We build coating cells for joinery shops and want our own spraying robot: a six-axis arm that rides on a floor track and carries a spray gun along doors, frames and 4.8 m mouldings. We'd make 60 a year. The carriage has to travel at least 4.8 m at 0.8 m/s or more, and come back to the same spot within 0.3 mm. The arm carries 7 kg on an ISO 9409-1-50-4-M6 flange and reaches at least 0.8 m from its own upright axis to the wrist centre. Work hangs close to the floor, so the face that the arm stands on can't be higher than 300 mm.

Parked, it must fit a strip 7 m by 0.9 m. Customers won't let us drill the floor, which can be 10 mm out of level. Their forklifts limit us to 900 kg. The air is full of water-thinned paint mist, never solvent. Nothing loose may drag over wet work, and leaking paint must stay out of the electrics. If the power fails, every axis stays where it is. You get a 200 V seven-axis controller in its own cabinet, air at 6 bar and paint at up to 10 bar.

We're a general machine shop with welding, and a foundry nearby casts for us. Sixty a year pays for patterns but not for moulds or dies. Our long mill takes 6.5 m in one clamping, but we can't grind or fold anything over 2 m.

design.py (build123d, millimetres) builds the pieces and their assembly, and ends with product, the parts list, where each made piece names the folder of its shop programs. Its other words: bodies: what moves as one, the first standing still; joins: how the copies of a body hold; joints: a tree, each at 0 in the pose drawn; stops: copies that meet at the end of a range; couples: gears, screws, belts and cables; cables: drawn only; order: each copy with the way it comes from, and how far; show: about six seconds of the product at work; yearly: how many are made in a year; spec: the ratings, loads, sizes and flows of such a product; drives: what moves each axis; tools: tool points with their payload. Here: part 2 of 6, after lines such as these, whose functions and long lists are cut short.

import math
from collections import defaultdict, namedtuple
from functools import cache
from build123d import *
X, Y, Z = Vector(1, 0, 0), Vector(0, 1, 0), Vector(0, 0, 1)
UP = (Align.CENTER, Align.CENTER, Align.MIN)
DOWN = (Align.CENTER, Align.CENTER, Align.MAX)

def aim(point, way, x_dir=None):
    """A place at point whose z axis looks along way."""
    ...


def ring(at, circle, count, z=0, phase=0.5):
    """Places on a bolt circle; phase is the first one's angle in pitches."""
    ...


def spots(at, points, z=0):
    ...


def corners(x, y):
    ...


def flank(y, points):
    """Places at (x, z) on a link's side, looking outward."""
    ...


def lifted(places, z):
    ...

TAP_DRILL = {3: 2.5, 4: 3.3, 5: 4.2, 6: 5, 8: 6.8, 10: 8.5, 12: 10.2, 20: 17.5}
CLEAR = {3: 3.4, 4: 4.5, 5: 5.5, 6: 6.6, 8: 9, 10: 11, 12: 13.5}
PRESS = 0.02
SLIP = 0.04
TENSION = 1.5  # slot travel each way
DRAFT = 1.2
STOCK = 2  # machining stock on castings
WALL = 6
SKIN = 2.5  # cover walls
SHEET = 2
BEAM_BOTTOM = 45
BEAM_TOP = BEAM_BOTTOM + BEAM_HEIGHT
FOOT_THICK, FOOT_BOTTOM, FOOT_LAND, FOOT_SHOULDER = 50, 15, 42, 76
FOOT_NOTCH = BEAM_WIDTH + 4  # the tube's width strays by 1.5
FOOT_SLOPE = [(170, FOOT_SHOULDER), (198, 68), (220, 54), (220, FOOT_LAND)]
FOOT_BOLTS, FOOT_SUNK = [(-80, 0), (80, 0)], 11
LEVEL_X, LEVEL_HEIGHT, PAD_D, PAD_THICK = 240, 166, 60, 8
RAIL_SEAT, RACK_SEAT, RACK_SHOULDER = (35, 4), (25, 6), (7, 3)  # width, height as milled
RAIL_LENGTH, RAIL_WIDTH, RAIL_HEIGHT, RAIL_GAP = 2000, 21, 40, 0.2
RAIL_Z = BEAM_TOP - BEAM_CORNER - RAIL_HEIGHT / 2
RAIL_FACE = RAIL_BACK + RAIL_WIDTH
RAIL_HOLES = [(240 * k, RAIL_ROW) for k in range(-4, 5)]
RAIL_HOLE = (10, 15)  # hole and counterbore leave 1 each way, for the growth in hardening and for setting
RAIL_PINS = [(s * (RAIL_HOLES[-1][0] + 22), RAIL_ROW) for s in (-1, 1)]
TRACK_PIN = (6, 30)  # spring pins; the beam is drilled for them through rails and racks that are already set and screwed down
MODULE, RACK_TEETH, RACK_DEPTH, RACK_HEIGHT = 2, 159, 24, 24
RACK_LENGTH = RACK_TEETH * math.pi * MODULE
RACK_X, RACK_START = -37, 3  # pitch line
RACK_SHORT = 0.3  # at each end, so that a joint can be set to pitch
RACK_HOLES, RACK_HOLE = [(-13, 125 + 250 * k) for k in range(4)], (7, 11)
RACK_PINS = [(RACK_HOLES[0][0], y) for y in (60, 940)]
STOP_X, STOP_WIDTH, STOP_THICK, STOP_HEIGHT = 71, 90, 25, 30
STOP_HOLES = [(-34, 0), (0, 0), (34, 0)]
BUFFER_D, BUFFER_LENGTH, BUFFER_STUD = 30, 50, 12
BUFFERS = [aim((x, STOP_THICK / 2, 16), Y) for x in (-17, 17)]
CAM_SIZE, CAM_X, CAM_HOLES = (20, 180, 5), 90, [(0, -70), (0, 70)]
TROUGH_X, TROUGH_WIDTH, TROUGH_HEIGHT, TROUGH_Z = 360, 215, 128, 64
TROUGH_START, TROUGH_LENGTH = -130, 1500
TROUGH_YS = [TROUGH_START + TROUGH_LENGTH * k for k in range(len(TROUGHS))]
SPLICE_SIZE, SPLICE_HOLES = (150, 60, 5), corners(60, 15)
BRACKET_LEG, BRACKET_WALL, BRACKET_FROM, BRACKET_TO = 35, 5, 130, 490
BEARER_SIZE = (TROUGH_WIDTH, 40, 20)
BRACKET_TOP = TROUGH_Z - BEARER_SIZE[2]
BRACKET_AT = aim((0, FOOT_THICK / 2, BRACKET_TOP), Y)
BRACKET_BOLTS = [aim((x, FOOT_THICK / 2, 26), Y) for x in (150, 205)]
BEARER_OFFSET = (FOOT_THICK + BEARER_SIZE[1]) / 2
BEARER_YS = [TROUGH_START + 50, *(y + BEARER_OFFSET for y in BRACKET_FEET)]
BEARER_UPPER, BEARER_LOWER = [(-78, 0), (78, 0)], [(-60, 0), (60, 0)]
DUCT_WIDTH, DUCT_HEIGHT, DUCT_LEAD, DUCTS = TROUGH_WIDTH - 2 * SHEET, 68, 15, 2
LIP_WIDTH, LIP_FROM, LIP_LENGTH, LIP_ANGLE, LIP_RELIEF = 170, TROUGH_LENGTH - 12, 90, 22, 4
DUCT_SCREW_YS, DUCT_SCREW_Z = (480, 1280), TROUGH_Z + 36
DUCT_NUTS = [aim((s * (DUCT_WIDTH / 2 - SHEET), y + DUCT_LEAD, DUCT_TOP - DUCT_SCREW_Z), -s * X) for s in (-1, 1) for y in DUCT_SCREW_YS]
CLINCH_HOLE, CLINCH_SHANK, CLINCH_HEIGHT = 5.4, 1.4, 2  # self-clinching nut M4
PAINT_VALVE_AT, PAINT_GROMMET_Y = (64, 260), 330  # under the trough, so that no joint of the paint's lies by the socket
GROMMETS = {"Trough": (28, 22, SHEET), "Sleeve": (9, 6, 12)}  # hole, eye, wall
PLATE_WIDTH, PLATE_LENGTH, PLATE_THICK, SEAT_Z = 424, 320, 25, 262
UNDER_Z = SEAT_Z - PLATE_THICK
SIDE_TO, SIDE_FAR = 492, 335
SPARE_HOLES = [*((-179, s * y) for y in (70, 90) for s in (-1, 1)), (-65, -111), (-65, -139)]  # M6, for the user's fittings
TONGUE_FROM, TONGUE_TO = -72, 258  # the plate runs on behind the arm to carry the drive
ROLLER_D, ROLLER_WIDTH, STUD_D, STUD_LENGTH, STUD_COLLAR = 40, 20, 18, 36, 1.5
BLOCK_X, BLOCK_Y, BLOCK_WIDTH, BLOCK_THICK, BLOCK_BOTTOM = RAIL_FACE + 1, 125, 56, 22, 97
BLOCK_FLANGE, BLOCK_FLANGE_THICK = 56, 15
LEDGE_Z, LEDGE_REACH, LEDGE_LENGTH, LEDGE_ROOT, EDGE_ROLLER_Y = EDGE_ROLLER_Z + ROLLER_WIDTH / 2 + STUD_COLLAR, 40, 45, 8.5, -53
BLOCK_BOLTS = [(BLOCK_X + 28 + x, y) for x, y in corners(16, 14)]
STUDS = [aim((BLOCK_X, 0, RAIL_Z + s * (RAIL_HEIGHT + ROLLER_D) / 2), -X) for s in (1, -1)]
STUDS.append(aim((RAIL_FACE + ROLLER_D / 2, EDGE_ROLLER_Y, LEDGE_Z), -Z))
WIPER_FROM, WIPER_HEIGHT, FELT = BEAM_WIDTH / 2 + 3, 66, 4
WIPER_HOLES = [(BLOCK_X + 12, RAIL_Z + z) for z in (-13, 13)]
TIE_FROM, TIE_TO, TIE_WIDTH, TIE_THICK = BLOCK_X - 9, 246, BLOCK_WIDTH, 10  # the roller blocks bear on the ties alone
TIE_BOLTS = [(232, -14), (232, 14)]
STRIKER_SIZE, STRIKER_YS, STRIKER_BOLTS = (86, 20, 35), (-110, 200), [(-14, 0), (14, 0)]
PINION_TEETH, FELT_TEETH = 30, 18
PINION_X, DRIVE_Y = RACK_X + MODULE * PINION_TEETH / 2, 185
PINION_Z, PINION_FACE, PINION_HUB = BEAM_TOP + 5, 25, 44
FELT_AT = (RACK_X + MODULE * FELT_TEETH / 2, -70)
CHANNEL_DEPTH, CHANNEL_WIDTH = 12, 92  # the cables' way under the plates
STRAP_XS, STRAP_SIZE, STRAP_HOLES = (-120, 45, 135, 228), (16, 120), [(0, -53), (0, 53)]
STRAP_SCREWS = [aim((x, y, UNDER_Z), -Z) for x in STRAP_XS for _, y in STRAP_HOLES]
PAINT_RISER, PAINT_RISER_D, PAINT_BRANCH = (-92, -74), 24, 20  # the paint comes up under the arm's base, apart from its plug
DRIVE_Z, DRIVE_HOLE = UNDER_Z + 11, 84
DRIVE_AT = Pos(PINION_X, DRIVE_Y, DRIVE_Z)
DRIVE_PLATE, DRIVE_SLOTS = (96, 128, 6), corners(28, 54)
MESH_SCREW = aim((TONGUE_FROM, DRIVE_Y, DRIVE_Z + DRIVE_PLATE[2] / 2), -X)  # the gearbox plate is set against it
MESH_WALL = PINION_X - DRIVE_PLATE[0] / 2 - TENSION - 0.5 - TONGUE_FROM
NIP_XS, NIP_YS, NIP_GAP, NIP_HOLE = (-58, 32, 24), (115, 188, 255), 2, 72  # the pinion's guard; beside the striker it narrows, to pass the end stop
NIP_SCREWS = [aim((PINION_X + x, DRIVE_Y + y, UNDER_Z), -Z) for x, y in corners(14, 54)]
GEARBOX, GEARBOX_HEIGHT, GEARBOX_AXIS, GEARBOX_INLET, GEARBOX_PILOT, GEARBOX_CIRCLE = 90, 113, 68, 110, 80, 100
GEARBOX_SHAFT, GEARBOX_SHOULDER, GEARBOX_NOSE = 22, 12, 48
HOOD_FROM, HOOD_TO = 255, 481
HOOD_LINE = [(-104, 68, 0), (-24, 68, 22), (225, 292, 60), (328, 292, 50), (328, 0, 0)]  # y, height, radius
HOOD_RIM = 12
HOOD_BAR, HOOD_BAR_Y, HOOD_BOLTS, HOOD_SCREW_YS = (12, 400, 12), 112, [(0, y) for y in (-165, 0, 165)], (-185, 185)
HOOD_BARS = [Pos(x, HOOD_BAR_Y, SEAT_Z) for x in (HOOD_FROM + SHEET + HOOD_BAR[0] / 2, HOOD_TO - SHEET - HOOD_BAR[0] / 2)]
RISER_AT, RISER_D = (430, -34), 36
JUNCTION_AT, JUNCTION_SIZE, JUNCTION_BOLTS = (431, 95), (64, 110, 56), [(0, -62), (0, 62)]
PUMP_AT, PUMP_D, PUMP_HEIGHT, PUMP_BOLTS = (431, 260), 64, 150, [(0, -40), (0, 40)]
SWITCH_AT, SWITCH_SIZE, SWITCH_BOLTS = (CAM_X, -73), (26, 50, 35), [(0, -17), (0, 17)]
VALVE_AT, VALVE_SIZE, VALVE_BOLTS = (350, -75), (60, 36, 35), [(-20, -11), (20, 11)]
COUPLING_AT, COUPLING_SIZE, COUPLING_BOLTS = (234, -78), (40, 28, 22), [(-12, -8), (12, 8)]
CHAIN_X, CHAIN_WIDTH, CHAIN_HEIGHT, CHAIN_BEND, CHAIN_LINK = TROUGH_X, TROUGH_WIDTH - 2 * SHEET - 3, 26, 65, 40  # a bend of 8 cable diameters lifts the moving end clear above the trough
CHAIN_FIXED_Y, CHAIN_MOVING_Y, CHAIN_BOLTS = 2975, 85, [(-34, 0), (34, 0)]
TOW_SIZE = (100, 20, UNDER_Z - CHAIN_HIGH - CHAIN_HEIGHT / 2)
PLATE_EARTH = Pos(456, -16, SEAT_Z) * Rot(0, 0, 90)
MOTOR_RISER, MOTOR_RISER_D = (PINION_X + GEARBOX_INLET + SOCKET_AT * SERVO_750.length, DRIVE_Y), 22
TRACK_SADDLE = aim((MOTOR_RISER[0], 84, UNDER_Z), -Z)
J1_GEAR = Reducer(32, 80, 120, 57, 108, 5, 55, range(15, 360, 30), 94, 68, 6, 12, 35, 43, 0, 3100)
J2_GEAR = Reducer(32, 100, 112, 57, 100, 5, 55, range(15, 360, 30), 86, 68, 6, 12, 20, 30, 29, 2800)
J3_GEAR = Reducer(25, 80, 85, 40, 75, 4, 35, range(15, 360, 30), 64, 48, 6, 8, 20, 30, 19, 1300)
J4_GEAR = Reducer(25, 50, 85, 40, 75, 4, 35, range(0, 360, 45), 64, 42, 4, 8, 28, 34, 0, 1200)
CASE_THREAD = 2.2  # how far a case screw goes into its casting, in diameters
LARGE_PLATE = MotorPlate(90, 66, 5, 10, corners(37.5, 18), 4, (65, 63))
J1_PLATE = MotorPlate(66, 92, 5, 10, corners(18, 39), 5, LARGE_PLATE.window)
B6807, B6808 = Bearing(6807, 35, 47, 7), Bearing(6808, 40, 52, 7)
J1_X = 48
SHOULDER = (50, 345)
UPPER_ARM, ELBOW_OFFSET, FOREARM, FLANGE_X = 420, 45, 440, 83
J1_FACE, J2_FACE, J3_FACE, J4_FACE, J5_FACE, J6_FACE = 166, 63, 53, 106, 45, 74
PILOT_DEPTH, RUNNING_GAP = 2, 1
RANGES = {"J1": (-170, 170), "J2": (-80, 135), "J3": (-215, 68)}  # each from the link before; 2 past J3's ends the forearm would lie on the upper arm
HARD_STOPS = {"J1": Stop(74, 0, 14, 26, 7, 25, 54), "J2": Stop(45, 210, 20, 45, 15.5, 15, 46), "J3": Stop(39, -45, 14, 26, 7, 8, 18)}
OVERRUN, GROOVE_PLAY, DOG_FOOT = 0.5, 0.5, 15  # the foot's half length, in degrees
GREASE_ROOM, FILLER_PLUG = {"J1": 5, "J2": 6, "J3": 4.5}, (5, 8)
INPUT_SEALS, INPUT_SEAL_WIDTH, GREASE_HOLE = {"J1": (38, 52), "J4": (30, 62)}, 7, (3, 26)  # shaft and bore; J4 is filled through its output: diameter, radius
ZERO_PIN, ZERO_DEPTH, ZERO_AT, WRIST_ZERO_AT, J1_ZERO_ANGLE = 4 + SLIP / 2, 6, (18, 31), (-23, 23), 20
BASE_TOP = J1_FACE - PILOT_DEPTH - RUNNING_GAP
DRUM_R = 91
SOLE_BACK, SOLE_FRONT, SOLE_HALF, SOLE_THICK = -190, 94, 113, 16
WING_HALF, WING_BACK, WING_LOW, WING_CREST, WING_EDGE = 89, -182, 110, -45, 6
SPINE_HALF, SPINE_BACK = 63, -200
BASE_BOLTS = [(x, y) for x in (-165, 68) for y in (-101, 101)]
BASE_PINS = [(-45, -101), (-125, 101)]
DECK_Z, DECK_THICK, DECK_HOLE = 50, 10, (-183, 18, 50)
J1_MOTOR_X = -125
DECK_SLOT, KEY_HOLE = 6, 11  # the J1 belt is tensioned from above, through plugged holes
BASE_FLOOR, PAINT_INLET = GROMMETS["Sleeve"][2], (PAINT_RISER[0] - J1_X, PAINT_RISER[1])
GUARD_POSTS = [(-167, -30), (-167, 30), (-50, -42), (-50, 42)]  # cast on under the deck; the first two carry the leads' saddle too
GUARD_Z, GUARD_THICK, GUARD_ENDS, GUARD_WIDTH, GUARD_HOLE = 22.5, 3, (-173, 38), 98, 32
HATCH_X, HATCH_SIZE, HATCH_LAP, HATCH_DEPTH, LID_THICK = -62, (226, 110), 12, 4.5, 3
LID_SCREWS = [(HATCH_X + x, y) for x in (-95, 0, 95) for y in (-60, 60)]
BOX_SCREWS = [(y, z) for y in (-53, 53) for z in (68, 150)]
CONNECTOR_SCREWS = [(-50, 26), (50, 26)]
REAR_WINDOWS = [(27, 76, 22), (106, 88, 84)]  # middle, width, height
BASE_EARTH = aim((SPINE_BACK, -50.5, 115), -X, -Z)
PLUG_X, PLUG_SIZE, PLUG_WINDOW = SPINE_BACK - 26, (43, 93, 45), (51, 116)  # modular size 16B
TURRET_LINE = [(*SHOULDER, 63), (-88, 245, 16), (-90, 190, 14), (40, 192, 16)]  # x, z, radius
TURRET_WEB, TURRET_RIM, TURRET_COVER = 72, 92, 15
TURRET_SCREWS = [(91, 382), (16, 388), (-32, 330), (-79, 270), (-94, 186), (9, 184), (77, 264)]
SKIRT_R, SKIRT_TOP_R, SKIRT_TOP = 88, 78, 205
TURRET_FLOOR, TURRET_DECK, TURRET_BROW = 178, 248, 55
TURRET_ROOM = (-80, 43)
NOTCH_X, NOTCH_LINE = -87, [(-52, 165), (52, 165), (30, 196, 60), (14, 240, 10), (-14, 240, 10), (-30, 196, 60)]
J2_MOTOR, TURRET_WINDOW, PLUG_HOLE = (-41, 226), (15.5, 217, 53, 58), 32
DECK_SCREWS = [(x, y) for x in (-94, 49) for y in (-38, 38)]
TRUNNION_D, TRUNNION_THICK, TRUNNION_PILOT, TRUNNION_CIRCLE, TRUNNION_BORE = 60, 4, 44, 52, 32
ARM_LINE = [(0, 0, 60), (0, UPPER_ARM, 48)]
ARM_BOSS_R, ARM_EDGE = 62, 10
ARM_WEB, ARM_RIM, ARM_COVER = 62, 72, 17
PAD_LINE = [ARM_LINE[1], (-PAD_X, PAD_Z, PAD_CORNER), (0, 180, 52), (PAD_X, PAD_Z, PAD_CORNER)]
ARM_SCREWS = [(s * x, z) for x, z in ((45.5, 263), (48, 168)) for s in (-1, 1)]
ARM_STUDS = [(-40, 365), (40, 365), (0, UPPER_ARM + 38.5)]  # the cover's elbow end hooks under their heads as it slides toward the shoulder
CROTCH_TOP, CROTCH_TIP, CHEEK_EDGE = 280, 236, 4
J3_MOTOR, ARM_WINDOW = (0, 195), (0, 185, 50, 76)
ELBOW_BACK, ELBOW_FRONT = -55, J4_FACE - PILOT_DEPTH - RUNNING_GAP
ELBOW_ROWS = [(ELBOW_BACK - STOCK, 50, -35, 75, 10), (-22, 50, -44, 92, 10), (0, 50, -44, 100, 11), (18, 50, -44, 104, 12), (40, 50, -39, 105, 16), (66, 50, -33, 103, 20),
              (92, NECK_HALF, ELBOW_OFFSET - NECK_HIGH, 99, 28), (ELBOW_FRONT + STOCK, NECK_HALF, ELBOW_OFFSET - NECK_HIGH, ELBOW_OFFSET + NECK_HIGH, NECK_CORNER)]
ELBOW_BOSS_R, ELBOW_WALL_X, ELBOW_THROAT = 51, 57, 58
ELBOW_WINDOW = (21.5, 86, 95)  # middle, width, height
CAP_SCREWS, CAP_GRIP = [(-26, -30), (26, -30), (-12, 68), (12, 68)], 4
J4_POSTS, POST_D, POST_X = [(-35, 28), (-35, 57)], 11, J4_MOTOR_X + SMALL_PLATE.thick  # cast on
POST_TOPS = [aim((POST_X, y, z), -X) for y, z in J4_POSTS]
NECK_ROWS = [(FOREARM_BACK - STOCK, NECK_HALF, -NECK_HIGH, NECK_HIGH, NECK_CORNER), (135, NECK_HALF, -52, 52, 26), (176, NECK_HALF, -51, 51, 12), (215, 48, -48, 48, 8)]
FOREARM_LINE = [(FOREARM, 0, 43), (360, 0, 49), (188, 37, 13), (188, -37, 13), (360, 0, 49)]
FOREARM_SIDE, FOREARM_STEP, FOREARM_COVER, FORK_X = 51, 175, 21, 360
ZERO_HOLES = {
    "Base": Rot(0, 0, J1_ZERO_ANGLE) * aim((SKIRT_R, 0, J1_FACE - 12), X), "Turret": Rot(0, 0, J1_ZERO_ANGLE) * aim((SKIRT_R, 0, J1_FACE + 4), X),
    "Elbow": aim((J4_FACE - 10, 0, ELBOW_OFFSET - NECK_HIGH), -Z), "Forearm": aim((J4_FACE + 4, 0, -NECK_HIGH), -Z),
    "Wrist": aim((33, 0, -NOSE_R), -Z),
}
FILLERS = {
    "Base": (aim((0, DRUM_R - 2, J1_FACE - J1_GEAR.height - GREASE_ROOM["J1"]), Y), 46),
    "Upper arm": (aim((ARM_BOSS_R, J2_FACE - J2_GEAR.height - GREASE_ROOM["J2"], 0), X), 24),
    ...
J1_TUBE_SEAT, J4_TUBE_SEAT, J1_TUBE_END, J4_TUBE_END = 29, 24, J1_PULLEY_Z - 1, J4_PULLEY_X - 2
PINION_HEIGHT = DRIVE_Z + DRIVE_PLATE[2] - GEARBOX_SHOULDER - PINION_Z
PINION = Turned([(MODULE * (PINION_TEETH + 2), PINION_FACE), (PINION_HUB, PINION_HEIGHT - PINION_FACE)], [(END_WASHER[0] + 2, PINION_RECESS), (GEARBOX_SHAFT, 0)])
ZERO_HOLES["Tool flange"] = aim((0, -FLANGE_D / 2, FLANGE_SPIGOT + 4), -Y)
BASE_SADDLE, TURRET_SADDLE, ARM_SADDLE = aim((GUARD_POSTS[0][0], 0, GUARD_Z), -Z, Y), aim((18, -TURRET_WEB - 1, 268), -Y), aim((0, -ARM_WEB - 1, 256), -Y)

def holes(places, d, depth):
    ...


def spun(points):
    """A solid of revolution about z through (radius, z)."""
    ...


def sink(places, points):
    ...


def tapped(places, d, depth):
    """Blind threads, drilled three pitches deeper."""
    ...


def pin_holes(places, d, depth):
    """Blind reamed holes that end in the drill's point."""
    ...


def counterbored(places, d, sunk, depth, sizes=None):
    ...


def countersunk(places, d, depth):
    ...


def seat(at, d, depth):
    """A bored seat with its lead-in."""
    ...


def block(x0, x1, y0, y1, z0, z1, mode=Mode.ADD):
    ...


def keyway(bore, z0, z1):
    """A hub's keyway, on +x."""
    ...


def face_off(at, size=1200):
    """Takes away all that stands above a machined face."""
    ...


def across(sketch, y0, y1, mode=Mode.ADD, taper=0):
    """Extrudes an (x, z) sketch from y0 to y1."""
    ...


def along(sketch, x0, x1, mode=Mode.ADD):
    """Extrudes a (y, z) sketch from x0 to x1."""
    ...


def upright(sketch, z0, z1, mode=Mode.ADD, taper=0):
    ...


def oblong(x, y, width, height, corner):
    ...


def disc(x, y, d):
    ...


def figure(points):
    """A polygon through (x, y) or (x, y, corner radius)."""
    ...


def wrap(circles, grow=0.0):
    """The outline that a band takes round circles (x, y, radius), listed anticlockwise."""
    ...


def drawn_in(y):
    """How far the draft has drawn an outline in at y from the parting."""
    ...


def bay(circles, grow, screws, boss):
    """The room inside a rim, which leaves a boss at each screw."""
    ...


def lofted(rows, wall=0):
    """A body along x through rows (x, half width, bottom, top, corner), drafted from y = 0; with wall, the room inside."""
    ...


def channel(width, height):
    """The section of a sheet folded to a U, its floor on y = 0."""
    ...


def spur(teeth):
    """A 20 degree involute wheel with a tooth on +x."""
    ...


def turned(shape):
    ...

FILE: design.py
def foot_outline(stock=0):
    """The cross foot from the end; with stock, as it is flame-cut."""
    tip, notch = LEVEL_X + FOOT_THICK / 2 + stock, FOOT_NOTCH / 2 - stock
    half = [(notch, BEAM_BOTTOM + stock), (notch, FOOT_SHOULDER), *FOOT_SLOPE[:-1], (FOOT_SLOPE[-1][0], FOOT_LAND + stock), (tip, FOOT_LAND + stock), (tip, FOOT_BOTTOM)]
    return figure([*half[::-1], *((-x, z) for x, z in half)])


@cache
def make_cross_foot():
    with BuildPart() as foot:
        across(foot_outline(), -FOOT_THICK / 2, FOOT_THICK / 2)
        fillet(foot.edges().filter_by(Axis.Z).filter_by(lambda e: abs(e.center().X) > LEVEL_X), 20)
        holes(spots(Pos(0, 0, FOOT_LAND), [(-LEVEL_X, 0), (LEVEL_X, 0)]), 20, FOOT_LAND)
        counterbored(spots(aim((0, 0, FOOT_BOTTOM), -Z), FOOT_BOLTS), 10, FOOT_SUNK, BEAM_BOTTOM)
        tapped(BRACKET_BOLTS, 8, 18)
    return foot.part


@cache
def make_rail():
    with BuildPart() as rail:
        Box(RAIL_LENGTH - RAIL_GAP, RAIL_HEIGHT, RAIL_WIDTH, align=UP)
        counterbored(spots(Pos(0, 0, RAIL_WIDTH), RAIL_HOLES), 8, 10, RAIL_WIDTH, RAIL_HOLE)
        holes(spots(Pos(0, 0, RAIL_WIDTH), RAIL_PINS), TRACK_PIN[0], RAIL_WIDTH)
    return rail.part


@cache
def make_rack():
    """Its pitch line is the y axis; both ends lie in the middle of a gap."""
    pitch, slope = math.pi * MODULE, math.tan(math.radians(20))
    line = []
    for k in range(RACK_TEETH):
        for side, x in ((-1, -1.25 * MODULE), (-1, MODULE), (1, MODULE), (1, -1.25 * MODULE)):
            line.append((x, (k + 0.5) * pitch + side * (pitch / 4 - x * slope)))
    back, root, end = MODULE - RACK_DEPTH, -1.25 * MODULE, RACK_LENGTH - RACK_SHORT
    with BuildPart() as rack:
        with BuildSketch():
            Polygon((back, RACK_SHORT), (root, RACK_SHORT), *line, (root, end), (back, end), align=None)
        extrude(amount=RACK_HEIGHT)
        counterbored(spots(Pos(0, 0, RACK_HEIGHT), RACK_HOLES), 6, 10, RACK_HEIGHT, RACK_HOLE)
        holes(spots(Pos(0, 0, RACK_HEIGHT), RACK_PINS), TRACK_PIN[0], RACK_HEIGHT)
    return rack.part


@cache
def make_end_stop():
    with BuildPart() as stop:
        Box(STOP_WIDTH, STOP_THICK, STOP_HEIGHT, align=UP)
        counterbored(spots(Pos(0, 0, STOP_HEIGHT), STOP_HOLES), 8, 10, STOP_HEIGHT)
        tapped(BUFFERS, 8, BUFFER_STUD + 3)
    return stop.part


@cache
def make_limit_cam():
    with BuildPart() as cam:
        Box(*CAM_SIZE, align=UP)
        countersunk(spots(Pos(0, 0, CAM_SIZE[2]), CAM_HOLES), 4, CAM_SIZE[2])
    return cam.part


def bracket_holes():
    to_foot, to_bearer = BRACKET_BOLTS, spots(aim((TROUGH_X, BEARER_OFFSET, BRACKET_TOP), -Z), BEARER_LOWER)
    return [([BRACKET_AT.inverse() * at for at in lifted(mouths, BRACKET_WALL)], d) for mouths, d in ((to_foot, 8), (to_bearer, 6))]


@cache
def make_trough_bracket():
    with BuildPart() as bracket:
        block(BRACKET_FROM, BRACKET_TO, 0, BRACKET_WALL, 0, BRACKET_LEG)
        block(BRACKET_FROM, BRACKET_TO, 0, BRACKET_LEG, 0, BRACKET_WALL)
        for mouths, d in bracket_holes():
            holes(mouths, CLEAR[d], BRACKET_WALL)
    return bracket.part


@cache
def make_trough_bearer():
    with BuildPart() as bearer:
        Box(*BEARER_SIZE, align=DOWN)
        holes(spots(Pos(), BEARER_UPPER + BEARER_LOWER), 6, BEARER_SIZE[2])
        holes([Pos()], 5, BEARER_SIZE[2])
    return bearer.part


def trough_holes(k):
    """In the floor, (x, y, diameter) for the bearers, the splices, the feed socket, the earth, the paint valve and the chain's fixed end; in the walls, (y, height) for the duct."""
    rows = [*((y, BEARER_UPPER) for y in BEARER_YS[1:]), (BEARER_YS[0], BEARER_LOWER), (BEARER_YS[1], [(0, 0)]), (CHAIN_FIXED_Y, CHAIN_BOLTS)]
    rows += [(joint + y, [(x, 0)]) for joint in TROUGH_YS[1:] for x, y in SPLICE_HOLES]
    u, v = PAINT_VALVE_AT
    floor = [*((x, y, CLEAR[6]) for y, row in rows for x, _ in row), *((u + x, v + y, CLEAR[4]) for x, y in VALVE_BOLTS), (u, PAINT_GROMMET_Y, GROMMETS["Trough"][0])]
    return [(x, y - TROUGH_YS[k], d) for x, y, d in floor if 0 < y - TROUGH_YS[k] < TROUGH_LENGTH], [(y, DUCT_SCREW_Z - TROUGH_Z) for y in DUCT_SCREW_YS if k < DUCTS]


def trough(k):
    floor, walls = trough_holes(k)
    with BuildPart() as piece:
        across(channel(TROUGH_WIDTH, TROUGH_HEIGHT), 0, TROUGH_LENGTH)
        for x, y, d in floor:
            holes([Pos(x, y, SHEET)], d, SHEET)
        if walls:
            holes([aim((TROUGH_WIDTH / 2, y, z), X) for y, z in walls], CLEAR[4], TROUGH_WIDTH)
    return piece.part


@cache
def make_feed_trough():
    return trough(0)


@cache
def make_near_trough():
    return trough(1)


@cache
def make_anchor_trough():
    return trough(2)


@cache
def make_far_trough():
    return trough(3)


@cache
def make_trough_splice():
    """Keeps two troughs in line, and carries the earth from one to the next."""
    length, width, thick = SPLICE_SIZE
    with BuildPart() as splice:
        upright(oblong(0, 0, length, width, 6), 0, thick)
        holes(spots(Pos(0, 0, thick), SPLICE_HOLES), 5, thick)
    return splice.part


@cache
def make_feed_duct():
    """Covers the fixed cables; the upper run of the chain glides up the lip onto its back."""
    with BuildPart() as duct:
        across(channel(DUCT_WIDTH, DUCT_HEIGHT), 0, TROUGH_LENGTH)
        block(-LIP_WIDTH / 2 - LIP_RELIEF, LIP_WIDTH / 2 + LIP_RELIEF, LIP_FROM - LIP_RELIEF, TROUGH_LENGTH, 0, SHEET, Mode.SUBTRACT)
        with BuildLine(Plane.YZ) as middle:
            Line((LIP_FROM - LIP_RELIEF, SHEET / 2), (LIP_FROM, SHEET / 2))
            bend = CenterArc((LIP_FROM, 2 * SHEET), 1.5 * SHEET, -90, LIP_ANGLE)
            PolarLine(bend @ 1, LIP_LENGTH, direction=bend % 1)
        with BuildSketch(Plane((0, LIP_FROM - LIP_RELIEF, SHEET / 2), X, Y)):
            Rectangle(LIP_WIDTH, SHEET)
        sweep(path=middle.wire())
        holes(DUCT_NUTS, CLINCH_HOLE, SHEET)
    return duct.part


# ================================================================ carriage
def tie_outline(y=0, grow=0):
    return oblong((TIE_FROM + TIE_TO) / 2, y, TIE_TO - TIE_FROM + 2 * grow, TIE_WIDTH + 2 * grow, 8 + grow)


def underside_ways():
    """The pockets for the ties, and the cables' way from the riser to the arm's plug."""
    start, end = J1_X + PLUG_X, RISER_AT[0] + RISER_D
    for side in (-1, 1):
        upright(tie_outline(side * BLOCK_Y, 0.5), UNDER_Z, UNDER_Z + TIE_THICK, Mode.SUBTRACT)
    upright(oblong((start + end) / 2, 0, end - start, CHANNEL_WIDTH, 10), UNDER_Z, UNDER_Z + CHANNEL_DEPTH, Mode.SUBTRACT)


@cache
def make_carriage_plate():
    top, x, y = Pos(0, 0, SEAT_Z), PLATE_WIDTH / 2, PLATE_LENGTH / 2
    with BuildPart() as plate:
        upright(figure([(-x, -y), (x, -y), (x, TONGUE_TO), (TONGUE_FROM, TONGUE_TO), (TONGUE_FROM, y, 10), (-x, y)]), UNDER_Z, SEAT_Z)
        underside_ways()
        upright(oblong(J1_X + PLUG_X, 0, *PLUG_WINDOW, 10), UNDER_Z, SEAT_Z, Mode.SUBTRACT)
        counterbored(spots(top, [(sx * u, sy * BLOCK_Y + v) for u, v in BLOCK_BOLTS for sx, sy in corners(1, 1)]), 8, 8.5, PLATE_THICK)
        counterbored(spots(top, [(STOP_X + u, v) for u, _ in STRIKER_BOLTS for v in STRIKER_YS]), 8, 8.5, PLATE_THICK)
        holes(spots(top * Pos(J1_X, 0), BASE_BOLTS), 10, PLATE_THICK)
        holes(spots(top * Pos(J1_X, 0), BASE_PINS), 8 - PRESS, PLATE_THICK)
        upright(oblong(PINION_X, DRIVE_Y, DRIVE_PLATE[0] + 2 * TENSION + 1, DRIVE_PLATE[1] + 0.6, 9), DRIVE_Z, SEAT_Z, Mode.SUBTRACT)
        holes([DRIVE_AT], DRIVE_HOLE, PLATE_THICK)
        holes(spots(DRIVE_AT, DRIVE_SLOTS), 6, PLATE_THICK)
        holes([MESH_SCREW], 5, MESH_WALL)
        tapped(NIP_SCREWS, 4, 6)
        counterbored(spots(top, [FELT_AT]), 6, 10, PLATE_THICK)
        tapped(spots(aim((*SWITCH_AT, UNDER_Z), -Z), SWITCH_BOLTS), 4, 12)
        tapped(STRAP_SCREWS[:-2], 4, 10)
        upright(oblong(PAINT_RISER[0], PAINT_RISER[1] / 2, PAINT_BRANCH, PAINT_BRANCH - PAINT_RISER[1], 9), UNDER_Z, UNDER_Z + CHANNEL_DEPTH, Mode.SUBTRACT)
        holes(spots(top, [PAINT_RISER]), PAINT_RISER_D, PLATE_THICK)
        holes(spots(top, SPARE_HOLES), 6, PLATE_THICK)
    return plate.part


@cache
def make_side_plate():
    top = Pos(0, 0, SEAT_Z)
    with BuildPart() as plate:
        block(PLATE_WIDTH / 2, SIDE_TO, -PLATE_LENGTH / 2, SIDE_FAR, UNDER_Z, SEAT_Z)
        underside_ways()
        holes(spots(top, [RISER_AT]), RISER_D, PLATE_THICK)
        holes(spots(top, [MOTOR_RISER]), MOTOR_RISER_D, PLATE_THICK)
        counterbored(spots(top, [(x, s * BLOCK_Y + y) for x, y in TIE_BOLTS for s in (-1, 1)]), 8, 8.5, PLATE_THICK)
        tapped(spots(top * Pos(*JUNCTION_AT), JUNCTION_BOLTS) + spots(top * Pos(*PUMP_AT), PUMP_BOLTS) + [PLATE_EARTH], 5, 14)
        tapped([p for at in HOOD_BARS for p in spots(at, HOOD_BOLTS)], 5, 16)
        tapped(spots(aim((CHAIN_X, CHAIN_MOVING_Y, UNDER_Z), -Z), CHAIN_BOLTS), 6, 16)
        tapped(spots(aim((*VALVE_AT, UNDER_Z), -Z), VALVE_BOLTS) + spots(aim((*COUPLING_AT, UNDER_Z), -Z), COUPLING_BOLTS), 4, 12)
        tapped(STRAP_SCREWS[-2:] + spots(TRACK_SADDLE, saddle_screws("Track")), 4, 10)
    return plate.part


@cache
def make_tie():
    with BuildPart() as tie:
        upright(tie_outline(), 0, TIE_THICK)
        holes(spots(Pos(0, 0, TIE_THICK), BLOCK_BOLTS), CLEAR[8], TIE_THICK)
        holes(spots(Pos(0, 0, TIE_THICK), TIE_BOLTS), 8, TIE_THICK)
    return tie.part


@cache
def make_cable_strap():
    with BuildPart() as strap:
        upright(oblong(0, 0, *STRAP_SIZE, 4), 0, SHEET)
        holes(spots(Pos(0, 0, SHEET), STRAP_HOLES), CLEAR[4], SHEET)
    return strap.part


@cache
def make_right_roller_block():
    half = BLOCK_WIDTH / 2
    tip, top = -half - LEDGE_LENGTH, LEDGE_Z + BLOCK_THICK
    with BuildPart() as piece:
        along(figure([(-half, BLOCK_BOTTOM, 10), (half, BLOCK_BOTTOM, 10), (half, UNDER_Z), (-half, UNDER_Z), (-half, top, LEDGE_ROOT), (tip, top), (tip, LEDGE_Z), (-half, LEDGE_Z, LEDGE_ROOT)]), BLOCK_X, BLOCK_X + BLOCK_THICK)
        block(BLOCK_X, BLOCK_X + LEDGE_REACH, tip, -half + 6, LEDGE_Z, top)
        block(BLOCK_X, BLOCK_X + BLOCK_FLANGE, -half, half, UNDER_Z - BLOCK_FLANGE_THICK, UNDER_Z)
        holes(STUDS, STUD_D, BLOCK_THICK)
        tapped(spots(Pos(0, 0, UNDER_Z), BLOCK_BOLTS), 8, 16)
        tapped(flank(half, WIPER_HOLES), 4, 8)
    return piece.part


@cache
def make_left_roller_block():
    with BuildPart() as piece:
        add(make_right_roller_block())
        mirror(about=Plane.XZ, mode=Mode.REPLACE)
    return piece.part


def wiper(thick, gap):
    """A C that reaches round the rail, gap away from it."""
    with BuildPart() as piece:
        outer = BLOCK_X + BLOCK_THICK
        upright(oblong((WIPER_FROM + outer) / 2, RAIL_Z, outer - WIPER_FROM, WIPER_HEIGHT, 3), 0, thick)
        block(0, RAIL_FACE + gap, RAIL_Z - RAIL_HEIGHT / 2 - gap, RAIL_Z + RAIL_HEIGHT / 2 + gap, 0, thick, Mode.SUBTRACT)
        holes(spots(Pos(0, 0, thick), WIPER_HOLES), CLEAR[4], thick)
    return piece.part


@cache
def make_wiper_felt():
    return wiper(FELT, -0.4)


@cache
def make_wiper_plate():
    return wiper(SHEET, 1)


@cache
def make_striker():
    with BuildPart() as striker:
        Box(*STRIKER_SIZE, align=DOWN)
        tapped(spots(Pos(), STRIKER_BOLTS), 8, 16)
    return striker.part


@cache
def make_tow_block():
    with BuildPart() as tow:
        Box(*TOW_SIZE, align=DOWN)
        holes(spots(Pos(), CHAIN_BOLTS), CLEAR[6], TOW_SIZE[2])
    return tow.part


@cache
def make_pinion():
    with BuildPart() as pinion:
        upright(spur(PINION_TEETH), 0, PINION_FACE)
        upright(disc(0, 0, PINION_HUB + 1), PINION_FACE, PINION_HEIGHT)
        add(turned(PINION._replace(outside=[(PINION.outside[0][0] + 2, PINION_FACE), *PINION.outside[1:]])), mode=Mode.INTERSECT)
        keyway(GEARBOX_SHAFT, 0, PINION_HEIGHT)
    return pinion.part


def nip_outline(inset=0):
    (back, front, slim), (near, waist, far) = NIP_XS, NIP_YS
    return figure([(back + inset, near + inset), (front - inset, near + inset), (front - inset, waist - inset), (slim - inset, waist - inset), (slim - inset, far - inset), (back + inset, far - inset)])


@cache
def make_pinion_guard():
    """It keeps fingers out from between pinion and rack; the striker closes the gap in its side."""
    rack_top = BEAM_TOP + RACK_SEAT[1] + RACK_HEIGHT
    with BuildPart() as guard:
        upright(nip_outline(), BEAM_TOP + 2 * NIP_GAP, UNDER_Z)
        upright(nip_outline(SKIN), BEAM_TOP, UNDER_Z - SKIN, Mode.SUBTRACT)
        block(TONGUE_FROM, RACK_X + MODULE + NIP_GAP, 0, TONGUE_TO, BEAM_TOP, rack_top + NIP_GAP, Mode.SUBTRACT)
        holes([Pos(PINION_X, DRIVE_Y, UNDER_Z)], NIP_HOLE, UNDER_Z - BEAM_TOP)
        holes(lifted(NIP_SCREWS, SKIN), CLEAR[4], SKIN)
    return guard.part


def hood_outline():
    return figure([(HOOD_LINE[0][0], 0), *HOOD_LINE[::-1]])


@cache
def make_hood_skin():
    with BuildPart() as skin:
        with BuildSketch(Plane.YZ):
            add(hood_outline())
            offset(amount=SHEET, kind=Kind.INTERSECTION)
            add(hood_outline(), mode=Mode.SUBTRACT)
            with Locations((HOOD_LINE[0][0], 0)):
                Rectangle(1000, 1000, align=Align.MIN, mode=Mode.INTERSECT)
        extrude(amount=HOOD_TO - HOOD_FROM)
    return skin.part


@cache
def make_hood_wall():
    with BuildPart() as wall:
        upright(hood_outline(), 0, SHEET)
        holes([Pos(HOOD_BAR_Y + y, HOOD_BAR[2] / 2, SHEET) for y in HOOD_SCREW_YS], CLEAR[5], SHEET)
    return wall.part


@cache
def make_hood_rim():
    """It frames the hood's mouth."""
    half, height = (HOOD_TO - HOOD_FROM) / 2 - SHEET, HOOD_LINE[0][1]
    with BuildPart() as rim:
        block(-half, half, 0, height, 0, SHEET)
        upright(oblong(0, 0, 2 * (half - HOOD_RIM), 2 * (height - HOOD_RIM), 3), 0, SHEET, Mode.SUBTRACT)
    return rim.part


def hood_bar_holes():
    """The holes down to the side plate, and the threads for the hood's walls."""
    return spots(Pos(0, 0, HOOD_BAR[2]), HOOD_BOLTS), [aim((HOOD_BAR[0] / 2, y, HOOD_BAR[2] / 2), X) for y in HOOD_SCREW_YS]


@cache
def make_hood_bar():
    down, sideways = hood_bar_holes()
    with BuildPart() as bar:
        Box(*HOOD_BAR, align=UP)
        holes(down, CLEAR[5], HOOD_BAR[2])
        holes(sideways, 5, HOOD_BAR[0])
    return bar.part


def slotted(points, width, z0, z1, angle=0):
    with BuildSketch() as slots:
        with Locations(*points):
            SlotCenterToCenter(2 * TENSION, width, rotation=angle)
    upright(slots.sketch, z0, z1, Mode.SUBTRACT)


@cache
def make_gearbox_plate():
    length, width, thick = DRIVE_PLATE
    with BuildPart() as plate:
        upright(oblong(0, 0, length, width, 10), 0, thick)
        holes([Pos(0, 0, thick)], GEARBOX_PILOT + 0.3, thick)
        countersunk(ring(aim((0, 0, 0), -Z), GEARBOX_CIRCLE, 4), 6, thick)
        slotted(DRIVE_SLOTS, CLEAR[6], 0, thick)
    return plate.part


# ================================================================ arm castings
def case_bolts(at, gear, z=0):
    return [at * Rot(0, 0, angle) * Pos(gear.circle / 2, 0, z) for angle in gear.angles]


def case_heads(gear):
    """How far below the output face the case screws' heads bear."""
    return gear.height + CASE_THREAD * gear.screw - gear.screw_length


def hub_pin(at, gear, z=0):
    return ring(at, gear.hub_circle, 1, z)


def hub_holes(at, gear, depth):
    """The holes for the screws and the dowel of a reducer's output."""
    holes(ring(at, gear.hub_circle, gear.count), CLEAR[gear.hub_screw], depth)
    holes(hub_pin(at, gear), gear.hub_screw + SLIP / 2, depth)


def reducer_seat(at, gear, rise, floor):
    """The pocket and the bolt circle of a reducer whose output face is at, rise above the link."""
    seat(at * Pos(0, 0, -rise), gear.d, gear.height - rise)
    bolts = case_bolts(at, gear, -gear.height)
    if floor:
        holes(bolts, gear.screw, floor)
    else:
        tapped(bolts, gear.screw, 2.5 * gear.screw)


def filler(link):
    (mouth, depth), (d, length) = FILLERS[link], FILLER_PLUG
    core = TAP_DRILL[d] / 2
    sink([mouth], [(0, 0), (d / 2, 0), (d / 2, -length - 2), (core, -length - 2), (core, -depth), (0, -depth - 0.6 * core)])


def stop_pin(axis, centre=(0, 0), turn=0):
    stop = HARD_STOPS[axis]
    return centre[0] + stop.radius * math.cos(math.radians(stop.angle + turn)), centre[1] + stop.radius * math.sin(math.radians(stop.angle + turn))


def stop_arc(axis, start, end, play=0):
    """What the pin sweeps as its axis turns from start to end."""
    stop = HARD_STOPS[axis]
    with BuildSketch() as swept:
        with BuildLine(mode=Mode.PRIVATE):
            arc = CenterArc((0, 0), stop.radius, stop.angle + start, end - start)
        SlotArc(arc, stop.pin + 2 * play)
    return swept.sketch


def stop_groove(axis):
    stop, (low, high) = HARD_STOPS[axis], RANGES[axis]
    past = OVERRUN + stop.arc - math.degrees(GROOVE_PLAY / stop.radius)
    return stop_arc(axis, low - past, high + past, GROOVE_PLAY)


def dog_pocket(play=0):
    """The outline of the J1 stop's dog and both its pads."""
    stop = HARD_STOPS["J1"]
    half = DOG_FOOT + stop.arc - math.degrees((stop.pin / 2 + play) / stop.radius)
    return stop_arc("J1", 180 - half, 180 + half, play)


def wedge(start, end):
    return figure([(0, 0), *((DRUM_R * 2 * math.cos(math.radians(angle)), DRUM_R * 2 * math.sin(math.radians(angle))) for angle in (start, end))])


@cache
def make_stop_dog():
    stop = HARD_STOPS["J1"]
    half, top = stop_pin("J1", turn=RANGES["J1"][1] + OVERRUN)[1] - stop.pin / 2, stop.pad + stop.groove
    with BuildPart() as dog:
        upright(dog_pocket() & wedge(180 - DOG_FOOT, 180 + DOG_FOOT), 0, top)
        for side in (-1, 1):
            block(-DRUM_R, 0, side * half, side * DRUM_R, stop.pad, top, Mode.SUBTRACT)
    return dog.part


@cache
def make_j1_stop_pad():
    with BuildPart() as pad:
        upright(dog_pocket() & wedge(90, 180 - DOG_FOOT), 0, HARD_STOPS["J1"].pad)
    return pad.part


def stop_pad(axis):
    """It fills the groove's end, and cups the pin."""
    stop, start = HARD_STOPS[axis], RANGES[axis][1] + OVERRUN
    with BuildPart() as pad:
        upright(stop_arc(axis, start, start + stop.arc) & wedge(stop.angle + start + math.degrees(stop.pin / 3 / stop.radius), stop.angle + start + 90), 0, stop.pad)
        holes(spots(Pos(0, 0, stop.pad), [stop_pin(axis, turn=start)]), stop.pin, stop.pad)
    return pad.part


@cache
def make_j2_stop_pad():
    return stop_pad("J2")


@cache
def make_j3_stop_pad():
    return stop_pad("J3")


def plate_recess(plate, centre, upright_slots=False):
    size = (plate.length + 2 * TENSION + 1, plate.width + 2)
    return oblong(*centre, *(size[::-1] if upright_slots else size), plate.corner)


def wing_slope(drop):
    """Cuts the shoulders that fall from the drum to the tail."""
    rise = (BASE_TOP - WING_LOW) / (WING_CREST - WING_BACK)
    line = [(WING_BACK - 10, WING_LOW - 10 * rise - drop), (10, WING_LOW + (10 - WING_BACK) * rise - drop), (10, 250), (WING_BACK - 10, 250)]
    across(figure(line), -SOLE_HALF, SOLE_HALF, Mode.SUBTRACT)


@cache
def base_blank():
    top = BASE_TOP + STOCK
    with BuildPart() as blank:
        upright(oblong(WING_BACK / 2, 0, -WING_BACK, 2 * WING_HALF, 10), -STOCK, top, taper=DRAFT)
        wing_slope(0)
        slope = blank.faces().filter_by(lambda f: 0.5 < f.normal_at().Z < 0.99)[0]
        fillet(slope.edges().sort_by(Axis.Z)[:-1], WING_EDGE)
        upright(disc(0, 0, 2 * DRUM_R), -STOCK, top, taper=DRAFT)
        back = SPINE_BACK - STOCK + drawn_in(top)
        upright(oblong(back / 2, 0, -back, 2 * SPINE_HALF, 5), -STOCK, top, taper=DRAFT)
        upright(oblong((SOLE_BACK + SOLE_FRONT) / 2, 0, SOLE_FRONT - SOLE_BACK, 2 * SOLE_HALF, 6), -STOCK, SOLE_THICK + 1, taper=DRAFT)
    return blank.part

@cache
def base_casting():
    wall, ceiling, seat_z, stop = WALL + 2, BASE_TOP - WALL, J1_FACE - J1_GEAR.height, HARD_STOPS["J1"]
    sump = seat_z - GREASE_ROOM["J1"]
    with BuildPart() as room:
        upright(oblong((WING_BACK + wall) / 2, 0, -WING_BACK - wall, 2 * (WING_HALF - wall), 8), BASE_FLOOR, ceiling)
        wing_slope(WALL + 1)
        upright(disc(0, 0, 2 * (DRUM_R - wall)), BASE_FLOOR, ceiling)
        upright(oblong((SPINE_BACK + wall) / 2, 0, -SPINE_BACK - wall, 2 * (SPINE_HALF - 2 * wall), 8), BASE_FLOOR, ceiling)
        upright(disc(0, 0, J1_GEAR.d + 2 * WALL), sump - INPUT_SEAL_WIDTH - 2, ceiling, Mode.SUBTRACT)
        across(disc(0, sump, 14), J1_GEAR.d / 2, DRUM_R, Mode.SUBTRACT)
        upright(disc(0, 0, 2 * DRUM_R - wall), ceiling - stop.groove + 1, ceiling, Mode.SUBTRACT)
        upright(stop_arc("J1", 180 - DOG_FOOT - stop.arc, 180 + DOG_FOOT + stop.arc, 9.5), ceiling - stop.groove - stop.pad, ceiling, Mode.SUBTRACT)
        holes(spots(Pos(0, 0, DECK_Z), GUARD_POSTS), POST_D, DECK_Z - GUARD_Z - GUARD_THICK + STOCK)
        block(SPINE_BACK, DRUM_R, -DRUM_R, DRUM_R, DECK_Z - STOCK, DECK_Z + 5, Mode.SUBTRACT)
        upright(oblong(J1_MOTOR_X / 2 - 6, 0, 84 - J1_MOTOR_X, J1_PLATE.width, 12), DECK_Z, DECK_Z + DECK_THICK, Mode.SUBTRACT)
    with BuildPart() as casting:
        add(base_blank())
        add(room.part, mode=Mode.SUBTRACT)
        upright(disc(0, 0, J1_GEAR.d - 2 * STOCK), seat_z + STOCK, J1_FACE, Mode.SUBTRACT)
        upright(disc(0, 0, J1_GEAR.hub), sump, J1_FACE, Mode.SUBTRACT)
        upright(disc(0, 0, INPUT_SEALS["J1"][1] - 2 * STOCK), 70, J1_FACE, Mode.SUBTRACT)
        upright(disc(0, 0, B6807.d - 2 * STOCK), 30, 70, Mode.SUBTRACT)
        upright(oblong(J1_MOTOR_X, 0, *J1_PLATE.window, 4), 30, 70, Mode.SUBTRACT)
        upright(oblong(DECK_HOLE[0], 0, DECK_HOLE[1] - 2, DECK_HOLE[2], 6), 30, 70, Mode.SUBTRACT)
        upright(oblong(HATCH_X, 0, *HATCH_SIZE, 12), -STOCK, 13, Mode.SUBTRACT)
        for middle, width, height in REAR_WINDOWS:
            along(oblong(0, middle, width, height, 8), SPINE_BACK - 10, SPINE_BACK + 2 * wall, Mode.SUBTRACT)
    return casting.part


def lid_outline(grow=0):
    return oblong(HATCH_X, 0, HATCH_SIZE[0] + 2 * (HATCH_LAP + grow), HATCH_SIZE[1] + 2 * (HATCH_LAP + grow), 14 + grow)


@cache
def make_base():
    rear, deck, stop = aim((SPINE_BACK, 0, 0), -X, -Y), aim((0, 0, DECK_Z), -Z), HARD_STOPS["J1"]
    posts = spots(aim((0, 0, GUARD_Z + GUARD_THICK), -Z), GUARD_POSTS)
    with BuildPart() as base:
        add(base_casting())
        for at in (aim((0, 0, 0), -Z), Pos(0, 0, BASE_TOP), rear):
            face_off(at)
        reducer_seat(Pos(0, 0, J1_FACE), J1_GEAR, J1_FACE - BASE_TOP, 14)
        seat(Pos(0, 0, J1_FACE - J1_GEAR.height - GREASE_ROOM["J1"]), INPUT_SEALS["J1"][1], INPUT_SEAL_WIDTH)
        filler("Base")
        add(sleeve(*(2 * stop.radius + side * (stop.pin + 2 * GROOVE_PLAY) for side in (1, -1)), BASE_TOP - stop.groove, BASE_TOP), mode=Mode.SUBTRACT)
        upright(dog_pocket(GROOVE_PLAY), BASE_TOP - stop.groove - stop.pad, BASE_TOP - stop.groove, Mode.SUBTRACT)
        holes(lifted(posts, STOCK), POST_D + 1, STOCK)
        tapped(posts, 4, 12)
        holes([Pos(*PAINT_INLET, BASE_FLOOR)], GROMMETS["Sleeve"][0], BASE_FLOOR)
        holes([ZERO_HOLES["Base"]], ZERO_PIN, ZERO_DEPTH)
        upright(plate_recess(J1_PLATE, (J1_MOTOR_X, 0)), DECK_Z - STOCK, DECK_Z, Mode.SUBTRACT)
        seat(deck * Pos(0, 0, STOCK), B6807.d - PRESS, B6807.width + STOCK)
        slotted([(J1_MOTOR_X + x, y) for x, y in J1_PLATE.slots], DECK_SLOT, DECK_Z, DECK_Z + DECK_THICK)
        holes(spots(Pos(J1_MOTOR_X, 0, BASE_TOP), J1_PLATE.slots), KEY_HOLE, WALL + 1)
        upright(lid_outline(0.5), 0, HATCH_DEPTH, Mode.SUBTRACT)
        holes(spots(aim((0, 0, 0), -Z), LID_SCREWS), 3, 12)
        holes(spots(Pos(0, 0, SOLE_THICK + 1), BASE_BOLTS), 21, 1)
        holes(spots(Pos(0, 0, SOLE_THICK), BASE_BOLTS), CLEAR[10], SOLE_THICK)
        holes(spots(Pos(0, 0, SOLE_THICK + 1), BASE_PINS), 8 + SLIP / 2, SOLE_THICK + 1)
        tapped(spots(rear, BOX_SCREWS + CONNECTOR_SCREWS), 4, 10)
        tapped([BASE_EARTH], 5, 11)
    return base.part


@cache
def turret_blank():
    with BuildPart() as blank:
        for side in (-1, 1):
            across(wrap(TURRET_LINE), 0, side * (TURRET_RIM + STOCK), taper=DRAFT)
        add(skirt())
    return blank.part


def skirt():
    bottom = J1_FACE - PILOT_DEPTH - STOCK
    return spun([(0, bottom), (SKIRT_R, bottom), (SKIRT_R, TURRET_FLOOR - 4), (SKIRT_TOP_R, SKIRT_TOP - 12), (40, SKIRT_TOP), (0, SKIRT_TOP)])


@cache
def turret_casting():
    gap, floor, (back, front) = J2_FACE + RUNNING_GAP, TURRET_FLOOR + STOCK, TURRET_ROOM
    with BuildPart() as casting:
        add(turret_blank())
        along(figure(NOTCH_LINE), -120, NOTCH_X - 1.5, Mode.SUBTRACT)
        across(figure([(-130, TURRET_DECK), (TURRET_BROW, TURRET_DECK), (TURRET_BROW + 40, TURRET_DECK - 40), (150, 450), (-130, 450)]), -gap, gap, Mode.SUBTRACT)
        fillet(casting.edges(Select.NEW).filter_by(Plane.XZ), CHEEK_EDGE)
        across(figure([(back, floor + WALL, 3), (-45, floor), (front, floor, 1.5), (front, 280), (back, 280)]), -gap, gap, Mode.SUBTRACT)
        for side in (-1, 1):
            across(bay(TURRET_LINE, drawn_in(TURRET_RIM) - WALL, TURRET_SCREWS, 5.5), side * (TURRET_WEB + 1), side * 100, Mode.SUBTRACT)
        across(disc(*stop_pin("J2", SHOULDER), HARD_STOPS["J2"].pin + 2 * WALL), -TURRET_WEB, -TURRET_RIM - STOCK)
        across(disc(*SHOULDER, J2_GEAR.hub), J2_FACE - STOCK, gap)
        across(disc(*SHOULDER, J2_GEAR.eye - 2 * STOCK), 0, 100, Mode.SUBTRACT)
        across(disc(*SHOULDER, TRUNNION_PILOT - 2 * STOCK), 0, -100, Mode.SUBTRACT)
        across(oblong(*J2_MOTOR, *LARGE_PLATE.window, 4), 0, 100, Mode.SUBTRACT)
        across(oblong(*TURRET_WINDOW, 8), 0, -TURRET_WEB - 1, Mode.SUBTRACT)
        across(disc(*J2_MOTOR, PLUG_HOLE), 0, -TURRET_WEB - 1, Mode.SUBTRACT)
    return casting.part


@cache
def make_turret():
    drive, free = flank(TURRET_WEB, [SHOULDER])[0], flank(-TURRET_WEB, [SHOULDER])[0]
    under, stop = aim((0, 0, J1_FACE - PILOT_DEPTH), -Z), HARD_STOPS["J1"]
    with BuildPart() as turret:
        add(turret_casting())
        face_off(under)
        seat(under, J1_GEAR.hub, PILOT_DEPTH)
        holes([Pos(0, 0, TURRET_FLOOR + STOCK)], J1_GEAR.hub_circle + 13, STOCK)
        seat(Pos(0, 0, TURRET_FLOOR), J1_TUBE_SEAT, 20)
        hub_holes(Pos(0, 0, TURRET_FLOOR), J1_GEAR, 20)
        pin_holes(spots(under, [stop_pin("J1")]), stop.pin - PRESS, stop.length - RUNNING_GAP - stop.groove + GROOVE_PLAY)
        holes([ZERO_HOLES["Turret"]], ZERO_PIN, ZERO_DEPTH)
        tapped(spots(Pos(0, 0, TURRET_DECK), DECK_SCREWS), 3, 7)
        for side in (-1, 1):
            face_off(aim((0, side * TURRET_RIM, 0), side * Y))
            tapped(flank(side * TURRET_RIM, TURRET_SCREWS), 4, 10)
        holes(lifted([drive], 1), J2_GEAR.hub_circle + 14, 1)
        seat(drive, J2_GEAR.eye, 12)
        hub_holes(drive, J2_GEAR, 12)
        across(disc(*SHOULDER, J2_GEAR.hub + 2), 0, J2_FACE, Mode.SUBTRACT)
        across(plate_recess(LARGE_PLATE, J2_MOTOR), TURRET_WEB, TURRET_WEB + 1, Mode.SUBTRACT)
        holes(spots(flank(TURRET_WEB, [J2_MOTOR])[0], LARGE_PLATE.slots), 4, 8)
        trunnion_seat(free)
        holes(flank(-TURRET_RIM, [stop_pin("J2", SHOULDER)]), HARD_STOPS["J2"].pin - PRESS, TURRET_RIM - J2_FACE)
        holes(spots(TURRET_SADDLE, saddle_screws("Turret")), 4, 10)
    return turret.part


def trunnion_seat(at):
    holes(lifted([at], 25), TRUNNION_D + 1, 25)
    seat(at, TRUNNION_PILOT, 10)
    holes(ring(at, TRUNNION_CIRCLE, 4), 4, 10)
    holes(spots(at, [ZERO_AT], 1), ZERO_PIN, 11)


@cache
def upper_arm_blank():
    half = J2_FACE - RUNNING_GAP
    with BuildPart() as blank:
        for side in (-1, 1):
            across(wrap(ARM_LINE), 0, side * (half - 1), taper=DRAFT)
        ends = blank.faces().sort_by(Axis.Y)
        fillet(ends[0].edges() + ends[-1].edges(), ARM_EDGE)
        for side in (-1, 1):
            across(disc(0, 0, 2 * ARM_BOSS_R), 0, side * (half + STOCK), taper=DRAFT)
            across(wrap(PAD_LINE), 0, side * (ARM_RIM + STOCK), taper=DRAFT)
    return blank.part


def crotch(grow=0):
    half, drop = J3_FACE + RUNNING_GAP, 1.3 * grow
    return figure([(0, CROTCH_TIP - drop, 14), (half + grow, CROTCH_TOP - drop / 3), (half + grow, 500), (-half - grow, 500), (-half - grow, CROTCH_TOP - drop / 3)])


@cache
def upper_arm_casting():
    gap, floor = J3_FACE + RUNNING_GAP, J2_FACE - J2_GEAR.height
    with BuildPart() as room:
        across(wrap(ARM_LINE, -WALL), 3 - gap, gap)
        ends = room.faces().sort_by(Axis.Y)
        fillet(ends[0].edges() + ends[-1].edges(), 5)
        along(crotch(WALL), -80, 80, Mode.SUBTRACT)
        across(disc(0, 0, 2 * ARM_BOSS_R - 2), floor - 12, 80, Mode.SUBTRACT)
        across(disc(0, 0, 2 * ARM_BOSS_R - 2), RUNNING_GAP - J2_FACE + HARD_STOPS["J2"].groove + WALL - 1, -80, Mode.SUBTRACT)
    with BuildPart() as casting:
        add(upper_arm_blank())
        along(crotch(), -80, 80, Mode.SUBTRACT)
        fillet(casting.edges(Select.NEW), CHEEK_EDGE)
        add(room.part, mode=Mode.SUBTRACT)
        for side in (-1, 1):
            across(bay(PAD_LINE, drawn_in(ARM_RIM) - WALL, ARM_SCREWS + ARM_STUDS, 5.5), side * (ARM_WEB + 1), side * 80, Mode.SUBTRACT)
        across(disc(0, 0, J2_GEAR.d - 2 * STOCK), floor + STOCK, 80, Mode.SUBTRACT)
        across(disc(0, 0, J2_GEAR.hub), floor - GREASE_ROOM["J2"], 80, Mode.SUBTRACT)
        across(disc(0, 0, B6808.d - 2 * STOCK), -20, -80, Mode.SUBTRACT)
        across(disc(*stop_pin("J3", (0, UPPER_ARM)), HARD_STOPS["J3"].pin + 3 * WALL), -ARM_WEB, -ARM_RIM - STOCK)
        across(disc(0, UPPER_ARM, J3_GEAR.hub), J3_FACE - STOCK, gap)
        across(disc(0, UPPER_ARM, J3_GEAR.eye - 2 * STOCK), 0, 80, Mode.SUBTRACT)
        across(disc(0, UPPER_ARM, TRUNNION_PILOT - 2 * STOCK), 0, -80, Mode.SUBTRACT)
        across(oblong(*J3_MOTOR, *LARGE_PLATE.window[::-1], 4), 0, 80, Mode.SUBTRACT)
        across(oblong(*ARM_WINDOW, 12), 0, -80, Mode.SUBTRACT)
    return casting.part


@cache
def make_upper_arm():
    half = J2_FACE - RUNNING_GAP
    drive, free = flank(ARM_WEB, [(0, UPPER_ARM)])[0], flank(-ARM_WEB, [(0, UPPER_ARM)])[0]
    with BuildPart() as arm:
        add(upper_arm_casting())
        for side in (-1, 1):
            face_off(aim((0, side * ARM_RIM, 0), side * Y))
            face_off(aim((0, side * half, 0), side * Y), 140)
            tapped(flank(side * ARM_RIM, ARM_SCREWS + ARM_STUDS), 4, 10)
        reducer_seat(aim((0, J2_FACE, 0), Y), J2_GEAR, RUNNING_GAP, 12)
        seat(aim((0, -half, 0), -Y), B6808.d - PRESS, B6808.width)
        across(stop_groove("J2"), -half, HARD_STOPS["J2"].groove - half, Mode.SUBTRACT)
        filler("Upper arm")
        pin_holes(flank(-half, [ZERO_AT]), ZERO_PIN, ZERO_DEPTH)
        holes(lifted([drive], 1), J3_GEAR.hub_circle + 14, 1)
        seat(drive, J3_GEAR.eye, 12)
        hub_holes(drive, J3_GEAR, 12)
        across(disc(0, UPPER_ARM, J3_GEAR.hub + 2), 0, J3_FACE, Mode.SUBTRACT)
        across(plate_recess(LARGE_PLATE, J3_MOTOR, True), ARM_WEB, ARM_WEB + 1, Mode.SUBTRACT)
        holes(spots(aim((0, ARM_WEB, J3_MOTOR[1]), Y, Z), LARGE_PLATE.slots), 4, 8)
        trunnion_seat(free)
        holes(flank(-ARM_RIM, [stop_pin("J3", (0, UPPER_ARM))]), HARD_STOPS["J3"].pin - PRESS, ARM_RIM - J3_FACE)
        holes(spots(ARM_SADDLE, saddle_screws("Upper arm")), 4, 13)
    return arm.part


@cache
def elbow_blank():
    with BuildPart() as blank:
        add(lofted(ELBOW_ROWS))
        for side in (-1, 1):
            across(disc(0, 0, 2 * ELBOW_BOSS_R), 0, side * (J3_FACE - RUNNING_GAP + STOCK), taper=DRAFT)
    return blank.part


def elbow_window():
    with BuildSketch() as window:
        add(oblong(0, *ELBOW_WINDOW, 4))
        with Locations(*CAP_SCREWS[2:]):
            Circle(5.5, mode=Mode.SUBTRACT)
    return window.sketch


@cache
def elbow_casting():
    floor = J3_FACE - J3_GEAR.height
    with BuildPart() as room:
        add(lofted(ELBOW_ROWS, WALL))
        block(ELBOW_BACK + 8, ELBOW_WALL_X, -60, 60, -60, 120, Mode.INTERSECT)
        across(disc(0, 0, J3_GEAR.d + 9), floor, 60, Mode.SUBTRACT)
        across(disc(0, 0, J3_GEAR.d + 9), floor, floor - 9, Mode.SUBTRACT, 25)
        across(disc(0, 0, 2 * ELBOW_BOSS_R - 2), -41.5, -60, Mode.SUBTRACT)
        for y, z in J4_POSTS:
            along(oblong(y - POST_D / 2, z, 2 * POST_D + 1, POST_D + 1, 5), POST_X + 1, ELBOW_WALL_X, Mode.SUBTRACT)
            along(disc(y, z, POST_D), POST_X - STOCK, ELBOW_WALL_X, Mode.SUBTRACT)
    with BuildPart() as casting:
        add(elbow_blank())
        add(room.part, mode=Mode.SUBTRACT)
        across(disc(0, 0, J3_GEAR.d - 2 * STOCK), floor + STOCK, 60, Mode.SUBTRACT)
        across(disc(0, 0, J3_GEAR.hub), floor - GREASE_ROOM["J3"], 60, Mode.SUBTRACT)
        across(disc(0, 0, B6808.d - 2 * STOCK), 0, -60, Mode.SUBTRACT)
        along(disc(0, ELBOW_OFFSET, J4_GEAR.d - 2 * STOCK), J4_FACE - J4_GEAR.height + STOCK, 120, Mode.SUBTRACT)
        along(disc(0, ELBOW_OFFSET, ELBOW_THROAT), ELBOW_WALL_X - 2, 120, Mode.SUBTRACT)
        along(elbow_window(), -70, ELBOW_BACK + 8, Mode.SUBTRACT)
    return casting.part


@cache
def make_elbow():
    half, rear = J3_FACE - RUNNING_GAP, aim((ELBOW_BACK, 0, 0), -X, -Y)
    with BuildPart() as elbow:
        add(elbow_casting())
        for at in (rear, aim((ELBOW_FRONT, 0, 0), X), aim((0, half, 0), Y), aim((0, -half, 0), -Y)):
            face_off(at)
        reducer_seat(aim((0, J3_FACE, 0), Y), J3_GEAR, RUNNING_GAP, 9)
        reducer_seat(aim((J4_FACE, 0, ELBOW_OFFSET), X), J4_GEAR, J4_FACE - ELBOW_FRONT, 10)
        seat(aim((0, -half, 0), -Y), B6808.d - PRESS, B6808.width)
        across(stop_groove("J3"), -half, HARD_STOPS["J3"].groove - half, Mode.SUBTRACT)
        seat(aim((J4_FACE - J4_GEAR.height, 0, ELBOW_OFFSET), X), INPUT_SEALS["J4"][1], INPUT_SEAL_WIDTH)
        filler("Elbow")
        pin_holes(flank(-half, [ZERO_AT]), ZERO_PIN, ZERO_DEPTH)
        holes([ZERO_HOLES["Elbow"]], ZERO_PIN, ZERO_DEPTH)
        holes(lifted(POST_TOPS, STOCK), POST_D + 1, STOCK)
        tapped(POST_TOPS, 4, 10)
        holes(spots(rear, CAP_SCREWS), 3, 8)
    return elbow.part


@cache
def forearm_blank():
    with BuildPart() as blank:
        for side in (-1, 1):
            across(wrap(FOREARM_LINE), 0, side * (FOREARM_SIDE + STOCK), taper=DRAFT)
        add(lofted(NECK_ROWS))
    return blank.part
